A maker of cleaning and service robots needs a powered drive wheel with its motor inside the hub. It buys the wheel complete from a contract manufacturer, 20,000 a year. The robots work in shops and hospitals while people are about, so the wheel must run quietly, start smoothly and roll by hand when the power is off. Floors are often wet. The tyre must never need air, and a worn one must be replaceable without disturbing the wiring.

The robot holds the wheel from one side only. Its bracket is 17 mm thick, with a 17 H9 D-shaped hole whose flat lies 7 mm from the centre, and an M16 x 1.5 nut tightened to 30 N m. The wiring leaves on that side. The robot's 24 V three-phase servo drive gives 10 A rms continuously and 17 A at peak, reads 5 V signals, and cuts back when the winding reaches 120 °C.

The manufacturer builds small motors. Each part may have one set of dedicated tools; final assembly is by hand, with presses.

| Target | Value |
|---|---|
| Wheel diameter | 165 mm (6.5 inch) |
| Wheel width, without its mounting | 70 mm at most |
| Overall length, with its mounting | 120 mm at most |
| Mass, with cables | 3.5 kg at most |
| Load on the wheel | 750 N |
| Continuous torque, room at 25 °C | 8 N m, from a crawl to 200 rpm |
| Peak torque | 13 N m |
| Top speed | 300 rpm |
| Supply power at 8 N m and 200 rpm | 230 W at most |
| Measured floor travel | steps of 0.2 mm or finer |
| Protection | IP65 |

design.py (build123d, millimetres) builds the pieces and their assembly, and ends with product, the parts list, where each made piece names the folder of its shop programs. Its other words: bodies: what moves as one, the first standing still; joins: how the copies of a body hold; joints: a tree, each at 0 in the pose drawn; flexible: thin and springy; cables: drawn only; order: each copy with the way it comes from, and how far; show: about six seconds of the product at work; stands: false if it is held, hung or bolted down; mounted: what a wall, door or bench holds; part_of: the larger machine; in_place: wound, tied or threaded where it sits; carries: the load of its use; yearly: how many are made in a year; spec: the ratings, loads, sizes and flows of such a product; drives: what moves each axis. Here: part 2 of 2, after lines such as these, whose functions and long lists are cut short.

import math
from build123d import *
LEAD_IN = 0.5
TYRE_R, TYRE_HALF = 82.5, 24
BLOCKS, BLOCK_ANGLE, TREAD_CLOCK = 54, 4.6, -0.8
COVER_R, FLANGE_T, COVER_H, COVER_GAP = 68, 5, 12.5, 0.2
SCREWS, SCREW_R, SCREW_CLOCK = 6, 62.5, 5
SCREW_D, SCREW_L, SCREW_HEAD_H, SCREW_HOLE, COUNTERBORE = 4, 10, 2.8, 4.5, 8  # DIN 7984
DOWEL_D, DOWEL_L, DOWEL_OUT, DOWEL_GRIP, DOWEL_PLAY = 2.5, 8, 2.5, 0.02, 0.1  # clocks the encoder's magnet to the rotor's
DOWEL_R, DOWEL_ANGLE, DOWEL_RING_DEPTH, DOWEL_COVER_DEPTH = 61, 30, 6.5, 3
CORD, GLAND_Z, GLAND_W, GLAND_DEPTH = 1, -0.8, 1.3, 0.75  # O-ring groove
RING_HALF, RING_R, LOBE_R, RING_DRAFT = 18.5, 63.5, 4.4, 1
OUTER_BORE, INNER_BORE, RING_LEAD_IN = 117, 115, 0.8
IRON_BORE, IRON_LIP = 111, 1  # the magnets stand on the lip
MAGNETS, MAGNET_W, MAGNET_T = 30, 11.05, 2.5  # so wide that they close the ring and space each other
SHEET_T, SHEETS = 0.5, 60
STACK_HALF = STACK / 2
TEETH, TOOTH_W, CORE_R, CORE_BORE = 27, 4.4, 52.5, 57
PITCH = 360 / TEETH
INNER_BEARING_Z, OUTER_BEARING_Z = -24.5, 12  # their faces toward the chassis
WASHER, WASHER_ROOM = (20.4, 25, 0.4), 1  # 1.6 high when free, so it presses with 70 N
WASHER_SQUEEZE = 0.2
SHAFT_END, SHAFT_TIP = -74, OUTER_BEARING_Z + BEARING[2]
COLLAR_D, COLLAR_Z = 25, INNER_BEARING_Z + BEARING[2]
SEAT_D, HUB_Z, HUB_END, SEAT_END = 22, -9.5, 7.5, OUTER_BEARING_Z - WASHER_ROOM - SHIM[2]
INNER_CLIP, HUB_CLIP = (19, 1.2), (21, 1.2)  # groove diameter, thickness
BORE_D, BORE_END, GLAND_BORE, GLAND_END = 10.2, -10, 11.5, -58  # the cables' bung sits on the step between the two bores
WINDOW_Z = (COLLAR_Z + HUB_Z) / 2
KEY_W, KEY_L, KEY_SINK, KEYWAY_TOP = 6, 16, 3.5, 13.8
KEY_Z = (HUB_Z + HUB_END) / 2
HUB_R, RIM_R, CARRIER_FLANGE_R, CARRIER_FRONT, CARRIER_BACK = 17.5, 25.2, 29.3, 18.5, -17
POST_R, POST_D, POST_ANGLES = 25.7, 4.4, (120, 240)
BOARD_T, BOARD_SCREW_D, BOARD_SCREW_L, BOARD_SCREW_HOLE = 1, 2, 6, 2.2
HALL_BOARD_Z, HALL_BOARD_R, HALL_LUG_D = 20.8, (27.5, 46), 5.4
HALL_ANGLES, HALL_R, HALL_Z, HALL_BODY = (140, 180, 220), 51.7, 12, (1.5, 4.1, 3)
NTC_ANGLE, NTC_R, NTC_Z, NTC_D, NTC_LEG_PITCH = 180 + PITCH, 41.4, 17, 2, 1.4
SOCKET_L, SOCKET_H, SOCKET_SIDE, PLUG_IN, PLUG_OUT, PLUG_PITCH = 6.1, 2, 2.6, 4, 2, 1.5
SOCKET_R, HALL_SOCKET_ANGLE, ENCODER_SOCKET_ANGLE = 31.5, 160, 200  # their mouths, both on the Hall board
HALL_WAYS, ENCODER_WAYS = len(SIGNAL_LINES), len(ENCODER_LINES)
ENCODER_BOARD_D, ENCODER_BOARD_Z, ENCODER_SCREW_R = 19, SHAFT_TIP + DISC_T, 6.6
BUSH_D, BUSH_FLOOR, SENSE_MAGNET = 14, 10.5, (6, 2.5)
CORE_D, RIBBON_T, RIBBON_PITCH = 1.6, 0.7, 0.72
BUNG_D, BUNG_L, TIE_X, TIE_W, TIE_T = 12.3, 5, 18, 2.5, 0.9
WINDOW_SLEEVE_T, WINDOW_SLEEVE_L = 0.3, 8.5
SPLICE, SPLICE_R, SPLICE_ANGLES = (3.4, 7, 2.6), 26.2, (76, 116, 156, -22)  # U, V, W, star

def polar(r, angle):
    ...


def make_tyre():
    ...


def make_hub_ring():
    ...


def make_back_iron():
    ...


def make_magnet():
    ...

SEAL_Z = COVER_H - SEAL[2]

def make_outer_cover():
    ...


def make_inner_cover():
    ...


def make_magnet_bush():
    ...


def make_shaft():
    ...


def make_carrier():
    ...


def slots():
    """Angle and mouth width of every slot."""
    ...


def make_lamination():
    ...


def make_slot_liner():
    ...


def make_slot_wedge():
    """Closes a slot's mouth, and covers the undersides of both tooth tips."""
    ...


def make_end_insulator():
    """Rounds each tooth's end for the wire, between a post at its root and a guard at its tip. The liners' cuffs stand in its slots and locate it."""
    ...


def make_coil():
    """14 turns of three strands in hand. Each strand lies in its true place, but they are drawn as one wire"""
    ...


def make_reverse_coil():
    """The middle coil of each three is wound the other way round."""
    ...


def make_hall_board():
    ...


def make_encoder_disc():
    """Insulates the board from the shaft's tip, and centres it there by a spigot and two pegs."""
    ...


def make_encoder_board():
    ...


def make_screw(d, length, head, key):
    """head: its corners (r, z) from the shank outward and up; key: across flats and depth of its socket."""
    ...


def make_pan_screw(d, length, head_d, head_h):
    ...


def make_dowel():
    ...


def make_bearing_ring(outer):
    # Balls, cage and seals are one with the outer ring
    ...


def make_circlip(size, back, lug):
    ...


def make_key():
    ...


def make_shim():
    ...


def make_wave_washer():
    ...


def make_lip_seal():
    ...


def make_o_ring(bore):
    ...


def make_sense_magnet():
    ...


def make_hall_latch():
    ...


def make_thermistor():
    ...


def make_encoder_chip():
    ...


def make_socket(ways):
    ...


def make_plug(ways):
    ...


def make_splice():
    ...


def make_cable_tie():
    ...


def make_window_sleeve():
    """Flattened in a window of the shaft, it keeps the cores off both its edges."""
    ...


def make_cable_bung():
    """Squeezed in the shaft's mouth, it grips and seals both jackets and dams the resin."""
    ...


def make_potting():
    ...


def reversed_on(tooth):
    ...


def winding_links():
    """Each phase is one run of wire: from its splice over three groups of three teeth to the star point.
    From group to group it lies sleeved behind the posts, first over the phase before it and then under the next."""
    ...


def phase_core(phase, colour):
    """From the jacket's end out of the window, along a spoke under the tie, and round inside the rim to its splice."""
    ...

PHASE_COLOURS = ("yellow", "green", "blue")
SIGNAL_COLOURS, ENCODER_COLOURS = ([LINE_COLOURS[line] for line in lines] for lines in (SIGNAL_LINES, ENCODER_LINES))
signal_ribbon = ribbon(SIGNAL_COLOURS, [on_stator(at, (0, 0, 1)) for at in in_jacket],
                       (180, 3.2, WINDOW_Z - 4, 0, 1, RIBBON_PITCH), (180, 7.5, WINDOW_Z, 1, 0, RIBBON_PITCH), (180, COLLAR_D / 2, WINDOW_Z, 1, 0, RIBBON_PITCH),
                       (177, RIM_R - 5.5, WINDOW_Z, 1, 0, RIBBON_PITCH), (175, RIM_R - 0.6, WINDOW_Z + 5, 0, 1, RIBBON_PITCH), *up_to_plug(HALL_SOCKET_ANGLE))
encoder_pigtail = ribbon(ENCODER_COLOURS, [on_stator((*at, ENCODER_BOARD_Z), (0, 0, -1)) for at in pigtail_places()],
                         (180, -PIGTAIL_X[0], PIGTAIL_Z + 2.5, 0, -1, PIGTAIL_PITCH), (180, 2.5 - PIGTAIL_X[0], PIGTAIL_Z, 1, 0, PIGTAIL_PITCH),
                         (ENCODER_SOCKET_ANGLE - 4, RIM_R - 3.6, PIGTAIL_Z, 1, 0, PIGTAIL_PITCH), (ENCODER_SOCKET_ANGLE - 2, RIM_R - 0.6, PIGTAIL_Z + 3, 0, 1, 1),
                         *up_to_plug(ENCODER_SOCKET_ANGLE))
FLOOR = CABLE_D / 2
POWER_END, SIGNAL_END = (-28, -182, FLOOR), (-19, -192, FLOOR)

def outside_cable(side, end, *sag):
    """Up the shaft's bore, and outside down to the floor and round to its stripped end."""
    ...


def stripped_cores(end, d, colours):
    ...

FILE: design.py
cables = [
    outside_cable(1, POWER_END, ((-118, -6, 74), (-1, -0.3, -0.33)), ((-150, -22, 60), (-1, -0.75, -0.6)), ((-189, -70, 23), (-0.45, -1, -0.7)),
                  ((-197, -150, FLOOR), (0.1, -1, 0)), ((-165, -245, FLOOR), (0.7, -0.7, 0)), ((-80, -255, FLOOR), (0.85, 0.5, 0))),
    outside_cable(-1, SIGNAL_END, ((-118, -6, 67), (-1, -0.3, -0.35)), ((-150, -22, 53), (-1, -0.75, -0.6)), ((-189, -70, 16.5), (-0.5, -1, -0.6)),
                  ((-204, -150, FLOOR), (0.1, -1, 0)), ((-170, -251, FLOOR), (0.7, -0.7, 0)), ((-75, -262, FLOOR), (0.85, 0.5, 0))),
    *stripped_cores(POWER_END, CORE_D, PHASE_COLOURS), *stripped_cores(SIGNAL_END, RIBBON_T, SIGNAL_COLOURS),
    *[phase_core(phase, f"{colour} plastic") for phase, colour in enumerate(PHASE_COLOURS)],
    *signal_ribbon, *encoder_pigtail, *winding_links()]


# ---------------------------------------------------------------- assembly

if __name__ == "__main__":
    axle = Plane((0, 0, TYRE_R), x_dir=(0, 1, 0), z_dir=(1, 0, 0)).location
    rotor = axle * Rot(0, 0, SCREW_CLOCK)
    outer = rotor * Pos(0, 0, RING_HALF)
    inner = rotor * Rot(180, 0, 0) * Pos(0, 0, RING_HALF)
    hall_socket, encoder_socket = (axle * Rot(0, 0, angle) * Pos(SOCKET_R, 0, HALL_BOARD_Z + BOARD_T) for angle in (HALL_SOCKET_ANGLE, ENCODER_SOCKET_ANGLE))
    screw_seats = [Pos(*polar(SCREW_R, 360 / SCREWS * k), FLANGE_T - SCREW_HEAD_H) for k in range(SCREWS)]
    magnet_seats = [rotor * Rot(0, 0, 360 / MAGNETS * k) * Pos(0, 0, IRON_LIP - STACK_HALF) for k in range(MAGNETS)]
    lamination, liner, wedge, insulator = make_lamination(), make_slot_liner(), make_slot_wedge(), make_end_insulator()
    coil, reverse_coil, magnet, latch, splice = make_coil(), make_reverse_coil(), make_magnet(), make_hall_latch(), make_splice()
    cover_screw = make_screw(SCREW_D, SCREW_L, [(2, 0), (3.5, 0), (3.5, SCREW_HEAD_H - 0.35), (3.15, SCREW_HEAD_H)], (2.5, 2.3))
    board_screw, window_sleeve = make_pan_screw(BOARD_SCREW_D, BOARD_SCREW_L, 4, 1.6), make_window_sleeve()
    assembly = Compound(children=[
        axle * make_shaft(),  # Shaft-1
        axle * Pos(SEAT_D / 2 - KEY_SINK, 0, KEY_Z) * make_key(),  # Key-1
        axle * make_carrier(),  # Stator carrier-1
        axle * Pos(0, 0, HUB_END) * make_circlip(HUB_CLIP, 2.8, 4.2),  # Carrier circlip-1
        *[axle * Pos(0, 0, STACK_HALF - (k + 1) * SHEET_T) * lamination for k in range(SHEETS)],  # Lamination
        *[axle * Rot(0, 0, angle) * liner for angle, mouth in slots()],  # Slot liner
        *[axle * Rot(0, 0, angle) * wedge for angle, mouth in slots()],  # Slot wedge
        *[axle * Rot(flip, 0, 0) * Pos(0, 0, STACK_HALF) * insulator for flip in (0, 180)],  # End insulator
        *[axle * Rot(0, 0, k * PITCH) * coil for k in range(TEETH) if not reversed_on(k)],  # Coil
        *[axle * Rot(0, 0, k * PITCH) * reverse_coil for k in range(TEETH) if reversed_on(k)],  # Reverse coil
        *[axle * Rot(0, 0, angle) * Pos(SPLICE_R, 0, CARRIER_BACK) * splice for angle in SPLICE_ANGLES],  # Splice
        axle * Pos(TIE_X + TIE_W / 2, 0, 0) * make_cable_tie(),  # Cable tie-1
        *[axle * Rot(0, 0, angle) * Pos(COLLAR_D / 2 + LEAD_IN, 0, WINDOW_Z) * window_sleeve for angle in (0, 180)],  # Window sleeve
        axle * Pos(0, 0, GLAND_END - BUNG_L) * make_cable_bung(),  # Cable bung-1
        axle * Pos(0, 0, SHAFT_END + LEAD_IN) * make_potting(),  # Potting-1
        axle * Pos(0, 0, HALL_BOARD_Z) * make_hall_board(),  # Hall board-1
        *[axle * Rot(0, 0, angle) * latch for angle in HALL_ANGLES],  # Hall latch
        axle * Rot(0, 0, NTC_ANGLE) * make_thermistor(),  # Thermistor-1
        hall_socket * make_socket(HALL_WAYS),  # Hall socket-1
        hall_socket * make_plug(HALL_WAYS),  # Hall plug-1
        encoder_socket * make_socket(ENCODER_WAYS),  # Encoder socket-1
        encoder_socket * make_plug(ENCODER_WAYS),  # Encoder plug-1
        *[axle * Pos(*polar(POST_R, angle), HALL_BOARD_Z + BOARD_T) * board_screw for angle in POST_ANGLES],  # Hall board screw
        axle * Pos(0, 0, SHAFT_TIP) * make_encoder_disc(),  # Encoder disc-1
        axle * Pos(0, 0, ENCODER_BOARD_Z) * make_encoder_board(),  # Encoder board-1
        axle * Pos(0, 0, ENCODER_BOARD_Z + BOARD_T) * make_encoder_chip(),  # Encoder chip-1
        *[axle * Pos(0, side * ENCODER_SCREW_R, ENCODER_BOARD_Z + BOARD_T) * board_screw for side in (1, -1)],  # Encoder board screw
        axle * Pos(0, 0, INNER_BEARING_Z) * make_bearing_ring(False),  # Main bearing inner ring-1
        axle * Pos(0, 0, INNER_BEARING_Z) * make_bearing_ring(True),  # Main bearing outer ring-1
        axle * Pos(0, 0, INNER_BEARING_Z - INNER_CLIP[1]) * make_circlip(INNER_CLIP, 2.6, 4),  # Bearing circlip-1
        axle * Pos(0, 0, SEAT_END) * make_shim(),  # Shim-1
        axle * Pos(0, 0, OUTER_BEARING_Z - WASHER_ROOM - WASHER_SQUEEZE / 2) * make_wave_washer(),  # Wave washer-1
        axle * Pos(0, 0, OUTER_BEARING_Z) * make_bearing_ring(False),  # Tip bearing inner ring-1
        axle * Pos(0, 0, OUTER_BEARING_Z) * make_bearing_ring(True),  # Tip bearing outer ring-1
        axle * Rot(0, 0, TREAD_CLOCK) * make_tyre(),  # Tyre-1
        rotor * make_hub_ring(),  # Hub ring-1
        rotor * make_back_iron(),  # Back iron-1
        *[seat * magnet for seat in magnet_seats[::2]],  # North magnet
        *[seat * magnet for seat in magnet_seats[1::2]],  # South magnet
        outer * Pos(*polar(DOWEL_R, DOWEL_ANGLE), DOWEL_OUT - DOWEL_L) * make_dowel(),  # Dowel-1
        outer * make_outer_cover(),  # Outer cover-1
        outer * Pos(0, 0, GLAND_Z - GLAND_W / 2) * make_o_ring(OUTER_BORE - 2 * CORD),  # Outer O-ring-1
        outer * Pos(0, 0, BUSH_FLOOR - SENSE_MAGNET[1]) * make_magnet_bush(),  # Magnet bush-1
        outer * Pos(0, 0, BUSH_FLOOR - SENSE_MAGNET[1]) * make_sense_magnet(),  # Encoder magnet-1
        inner * make_inner_cover(),  # Inner cover-1
        inner * Pos(0, 0, GLAND_Z - GLAND_W / 2) * make_o_ring(INNER_BORE - 2 * CORD),  # Inner O-ring-1
        inner * Pos(0, 0, SEAL_Z) * make_lip_seal(),  # Lip seal-1
        *[side * seat * cover_screw for side in (outer, inner) for seat in screw_seats],  # Cover screw
    ])


def copies(name, count, first=1):
    return [f"{name}-{k}" for k in range(first, first + count)]


def made(folder, material, finish):
    return {"folder": folder, "material": material, "finish": finish}


def bought(name, material, finish, grams, **more):
    return {"bought": name, "material": material, "finish": finish, "grams": grams, **more}


def put(names, way, travel):
    return {"put": names if isinstance(names, list) else [names], "from": list(way), "travel": travel}


OUTSIDE, CHASSIS_SIDE = (1, 0, 0), (-1, 0, 0)
laminations, liners, wedges = copies("Lamination", SHEETS), copies("Slot liner", TEETH), copies("Slot wedge", TEETH)
coils, reverse_coils = copies("Coil", 2 * TEETH // 3), copies("Reverse coil", TEETH // 3)
north, south = copies("North magnet", MAGNETS // 2), copies("South magnet", MAGNETS // 2)
latches, splices = copies("Hall latch", len(HALL_ANGLES)), copies("Splice", len(SPLICE_ANGLES))
BEARING_NAME = "ball bearing 6904-2RS C3, 20 x 37 x 9"

product = {
    "name": "Robot wheel hub motor, 6.5 inch, 24 V",
    "yearly": 20000,
    "part_of": "cleaning robot", "stands": False, "mounted": ["Shaft-1"],
    "pieces": {
        "Tyre": made("tyre", "rubber NR", "black rubber"),
        "Outer cover": made("outer_cover", "aluminium A380", "#e4e5e7 paint"),
        "Inner cover": made("inner_cover", "aluminium A380", "#e4e5e7 paint"),
        "Hub ring": made("hub_ring", "aluminium A380", "aluminium"),
        "Back iron": made("back_iron", "mild steel S235", "zinc steel"),
        "Magnet bush": made("magnet_bush", "brass C360", "brass"),
        "Shaft": made("shaft", "alloy steel 42CrMo4", "nickel"),
        "Stator carrier": made("carrier", "aluminium A380", "aluminium"),
        "Lamination": made("lamination", "electrical steel M400-50A", "grey steel"),
        "Slot liner": made("slot_liner", "PET", "white plastic"),
        "Slot wedge": made("slot_wedge", "PET", "white plastic"),
        "End insulator": made("end_insulator", "PA6-GF30", "white plastic"),
        "Coil": {**made("coil", "copper", "copper"), "flexible": True},  # enamelled wire, flyer-wound on its tooth and stiff once varnished
        "Reverse coil": {**made("reverse_coil", "copper", "copper"), "flexible": True},
        "Hall board": made("hall_board", "FR4", "green plastic"),
        "Encoder disc": made("encoder_disc", "PA6-GF30", "black plastic"),
        "Encoder board": made("encoder_board", "FR4", "green plastic"),
        "North magnet": bought("arc magnet N42SH 29 x 11.05 x 2.5, north face inward", "neodymium", "nickel", 6),
        "South magnet": bought("arc magnet N42SH 29 x 11.05 x 2.5, south face inward", "neodymium", "nickel", 6),
        "Encoder magnet": bought("disc magnet N35SH 6 x 2.5, magnetised across its diameter", "neodymium", "nickel", 0.53),
        "Main bearing inner ring": bought(BEARING_NAME, "bearing steel 100Cr6", "steel", 12),
        "Main bearing outer ring": bought(BEARING_NAME, "bearing steel 100Cr6", "steel", 25),
        "Tip bearing inner ring": bought(BEARING_NAME, "bearing steel 100Cr6", "steel", 12),
        "Tip bearing outer ring": bought(BEARING_NAME, "bearing steel 100Cr6", "steel", 25),
        "Wave washer": bought("wave spring washer 20.4 x 25 x 0.4, free height 1.6", "spring steel", "blackened steel", 0.5, flexible=True),
        "Shim": bought("shim washer DIN 988 20 x 28 x 0.5", "steel DC01", "steel", 1.2),
        "Bearing circlip": bought("circlip DIN 471 20 x 1.2", "spring steel", "blackened steel", 1.3, flexible=True),
        "Carrier circlip": bought("circlip DIN 471 22 x 1.2", "spring steel", "blackened steel", 1.5, flexible=True),
        "Key": bought("parallel key DIN 6885 A 6 x 6 x 16", "steel C45", "steel", 4.2),
        "Dowel": {"bought": "ISO2338 2.5x8", "material": "stainless steel 304", "finish": "stainless steel"},
        "Lip seal": bought("rotary shaft seal 20 x 32 x 5 NBR, with dust lip", "rubber NBR", "black rubber", 3.7),
        "Outer O-ring": {"bought": "ORING 115x1", "material": "rubber NBR"},
        "Inner O-ring": {"bought": "ORING 113x1", "material": "rubber NBR"},
        # Screws that go into metal have a locking patch on their threads
        "Cover screw": bought("low head socket screw DIN 7984 M4 x 10", "stainless steel 304", "stainless steel", 1.5,
                              threads=[{"male": True, "d": SCREW_D, "pitch": 0.7, "from": [0, 0, 0], "to": [0, 0, -SCREW_L]}]),
        "Hall board screw": {"bought": "ISO7045 M2x6"},
        "Encoder board screw": {"bought": "ISO7045 M2x6", "material": "stainless steel 304", "finish": "stainless steel"},
        "Hall latch": bought("Hall latch SS41F, 5 V 6 mA", "epoxy", "black plastic", 0.1),
        "Thermistor": bought("NTC thermistor 10 k, bead", "epoxy", "black plastic", 0.05),
        "Encoder chip": bought("magnetic angle encoder chip, 5 V, 1024 lines with index, TSSOP-14, 125 C", "epoxy", "black plastic", 0.06),
        "Hall socket": bought("latching socket, 9 ways at 1.5 mm, 2 A, 125 C", "PPS-GF40", "black plastic", 0.3),
        "Hall plug": bought("keyed latching plug, 9 ways at 1.5 mm, 2 A, 125 C", "PPS-GF40", "black plastic", 0.2),
        "Encoder socket": bought("latching socket, 5 ways at 1.5 mm, 2 A, 125 C", "PPS-GF40", "black plastic", 0.2),
        "Encoder plug": bought("keyed latching plug, 5 ways at 1.5 mm, 2 A, 125 C", "PPS-GF40", "black plastic", 0.13),
        "Splice": bought("insulated crimp splice 20 A, 125 C", "copper", "black plastic", 0.3),
        "Cable tie": bought("cable tie 2.5 mm, heat-stabilised, 125 C", "PA6", "white plastic", 0.15),
        "Window sleeve": bought("silicone and glass-fibre sleeving, 6 mm bore", "silicone", "white plastic", 0.06),
        "Cable bung": bought("cable gland seal insert 12.3 x 5, two holes for 4.8 mm cables", "rubber NBR", "black rubber", 0.5),
        "Potting": bought("flexible polyurethane potting resin", "polyurethane", "black plastic", 0.9),
    },
    "bodies": {
        "stator": ["Shaft-1"],
        "wheel": ["Tyre-1", "Hub ring-1", "Back iron-1", *north, *south, "Dowel-1", "Outer cover-1", "Outer O-ring-1", "Magnet bush-1", "Encoder magnet-1",
                  "Inner cover-1", "Inner O-ring-1", "Lip seal-1", "Main bearing outer ring-1", "Tip bearing outer ring-1", *copies("Cover screw", 2 * SCREWS)],
    },
    "joins": [
        ["Stator carrier-1", "Shaft-1", "press"],  # shrunk on
        ["Cable bung-1", "Shaft-1", "press"], ["Potting-1", "Shaft-1", "glue"], ["Cable tie-1", "Stator carrier-1", "tie"],
        *[[sleeve, "Shaft-1", "glue"] for sleeve in copies("Window sleeve", 2)],
        ["Lamination-1", "Stator carrier-1", "glue"], *[[a, b, "glue"] for a, b in zip(laminations[1:], laminations)],  # the sheets' bonding varnish, baked under pressure
        ["End insulator-1", laminations[0], "glue"], ["End insulator-2", laminations[-1], "glue"],
        *[[coil, "End insulator-1", "glue"] for coil in coils + reverse_coils], *[[liner, laminations[0], "glue"] for liner in liners],  # impregnating varnish
        *[[wedge, liner, "glue"] for wedge, liner in zip(wedges, liners)],  # the same varnish; each is trapped between its coils and two tooth tips
        *[[splice, "Stator carrier-1", "glue"] for splice in splices],
        *[[latch, laminations[3], "glue"] for latch in latches],  # to all the sheets beside them; their legs and the thermistor are bedded in epoxy between two coils
        *[[part, "Hall board-1", "solder"] for part in (*latches, "Thermistor-1", "Hall socket-1", "Encoder socket-1")],
        ["Encoder chip-1", "Encoder board-1", "solder"],
        ["Hall plug-1", "Hall socket-1", "press"], ["Encoder plug-1", "Encoder socket-1", "press"],
        ["Back iron-1", "Hub ring-1", "press"],  # shrunk in, with retaining compound
        ["Dowel-1", "Hub ring-1", "press"], ["Tyre-1", "Hub ring-1", "glue"], *[[magnet, "Back iron-1", "glue"] for magnet in north + south],
        ["Magnet bush-1", "Outer cover-1", "glue"], ["Encoder magnet-1", "Magnet bush-1", "glue"],
        ["Main bearing outer ring-1", "Inner cover-1", "press"], ["Tip bearing outer ring-1", "Outer cover-1", "press"],  # with retaining compound, as aluminium grips less when hot
        ["Lip seal-1", "Inner cover-1", "press"],
    ],
    "joints": [{"name": "wheel", "type": "hinge", "on": "stator", "moves": "wheel", "at": [0, 0, TYRE_R], "axis": [1, 0, 0]}],
    # 126 turns a phase, 15 pole pairs and 0.2 mWb a pole give 0.8 N m/A with the magnets hot. On 24 V it gives 8 N m up to 270 rpm, 5 N m at 300, and runs light at 340.
    # 8 N m takes 10 A in 0.17 ohm a phase: 51 W, and 5 W in the iron. The hub sheds that at 1.6 K/W and settles at 115 C in a room at 25; the drive cuts back at 120 C.
    "drives": [{"joint": "wheel", "by": ["Coil-1", "North magnet-1"], "rated": 8, "peak": 13, "speed": 1800}],
    "carries": [{"on": ["Tyre-1"], "newtons": 750, "way": [0, 0, 1]}],
    # Phases: U, V and W from the robot's 24 V servo drive, 10 A rated and 17 A peak, by the power cable (3 x 1 mm2 FEP in a PUR jacket) to the splices and coils.
    # 5 V rail: from the same drive, 40 mA, by the shielded signal cable (nine cores in a PUR jacket) to the Hall plug, and on by the encoder's pigtail to its board.
    # The signal cores are threaded with bare contacts before their plug's housing goes on; they and the pigtail are tacked to the carrier's rim
    # Signal cable: 5 V (red), ground (black), three latches to the drive's Hall inputs, thermistor to its temperature input, A, B and Z (1024 lines) to its encoder input.
    # There is no brake; the robot's stop button cuts the drive.
    "cables": cables,
    "order": [
        {"put": ["Shaft-1"]},
        put("Key-1", (0, 1, 0), 10),
        {"group": "stator", "steps": [
            {"put": ["Stator carrier-1"]},
            *[put(sheet, CHASSIS_SIDE, 40) for sheet in laminations],
            put(liners, CHASSIS_SIDE, 40), put("End insulator-1", OUTSIDE, 10), put("End insulator-2", CHASSIS_SIDE, 10),
            {"put": coils + reverse_coils, "in_place": "wound"},
            put(wedges, CHASSIS_SIDE, 40), put(splices, CHASSIS_SIDE, 10)]},
        put("@stator", OUTSIDE, 45),
        put("Carrier circlip-1", OUTSIDE, 20),
        *[{"put": [sleeve], "path": [[0, side * (WINDOW_SLEEVE_L + 1), 0], [-20, 0, 0]]} for sleeve, side in zip(copies("Window sleeve", 2), (1, -1))],
        {"group": "hall", "steps": [{"put": ["Hall board-1"]}, put(["Hall socket-1", "Encoder socket-1"], OUTSIDE, 10), put([*latches, "Thermistor-1"], CHASSIS_SIDE, 10)]},
        put("@hall", OUTSIDE, 20),
        put(copies("Hall board screw", 2), OUTSIDE, 15),
        {"put": ["Hall plug-1"], "path": [[0, *polar(-PLUG_IN - 1, HALL_SOCKET_ANGLE)], [15, 0, 0]]},
        {"put": ["Cable tie-1"], "in_place": "tied"},
        put("Cable bung-1", CHASSIS_SIDE, 20),
        {"put": ["Potting-1"], "in_place": "poured"},  # mouth up, on to the bung
        put("Encoder disc-1", OUTSIDE, 10),
        {"group": "encoder", "steps": [{"put": ["Encoder board-1"]}, put("Encoder chip-1", OUTSIDE, 10)]},
        put("@encoder", OUTSIDE, 10), put(copies("Encoder board screw", 2), OUTSIDE, 10),
        {"put": ["Encoder plug-1"], "path": [[0, *polar(-PLUG_IN - 1, ENCODER_SOCKET_ANGLE)], [15, 0, 0]]},
        # The rotor goes on in a guided press, against the pull of its magnets
        {"group": "rotor", "steps": [{"put": ["Hub ring-1"]}, put("Back iron-1", OUTSIDE, 40), put(north, OUTSIDE, 40), put(south, OUTSIDE, 40),
                                     put("Dowel-1", OUTSIDE, 10), put("Tyre-1", CHASSIS_SIDE, 50)]},
        put("@rotor", CHASSIS_SIDE, 100),
        {"group": "inner side", "steps": [{"put": ["Inner cover-1"]}, put(["Main bearing inner ring-1", "Main bearing outer ring-1"], OUTSIDE, 20), put("Inner O-ring-1", OUTSIDE, 10)]},
        put("@inner side", CHASSIS_SIDE, 70), put(copies("Cover screw", SCREWS, SCREWS + 1), CHASSIS_SIDE, 20),
        put("Bearing circlip-1", CHASSIS_SIDE, 55), put("Lip seal-1", CHASSIS_SIDE, 55),
        put("Shim-1", OUTSIDE, 20), put("Wave washer-1", OUTSIDE, 20),
        {"group": "outer side", "steps": [{"put": ["Outer cover-1"]}, put("Magnet bush-1", CHASSIS_SIDE, 30), put("Encoder magnet-1", CHASSIS_SIDE, 30),
                                          put(["Tip bearing inner ring-1", "Tip bearing outer ring-1"], CHASSIS_SIDE, 20), put("Outer O-ring-1", CHASSIS_SIDE, 15)]},
        put("@outer side", OUTSIDE, 30), put(copies("Cover screw", SCREWS), OUTSIDE, 20),
    ],
    "show": [{"move": {"wheel": 540}, "seconds": 2.5}, {"move": {"wheel": -180}, "seconds": 2.5}, {"move": {"wheel": 0}, "seconds": 1}],
    "spec": {"size": [None, None, 2 * TYRE_R], "grams": 3000, "volts": 24, "watts": 230, "ip": 65, "mates": [["Shaft-1", "M16x1.5"]],
             "loads": [{"on": "Tyre-1", "newtons": 750, "way": [0, 0, 1], "at": [0, 0, 0]}, {"joint": "wheel", "newton_metres": 13}]},
}
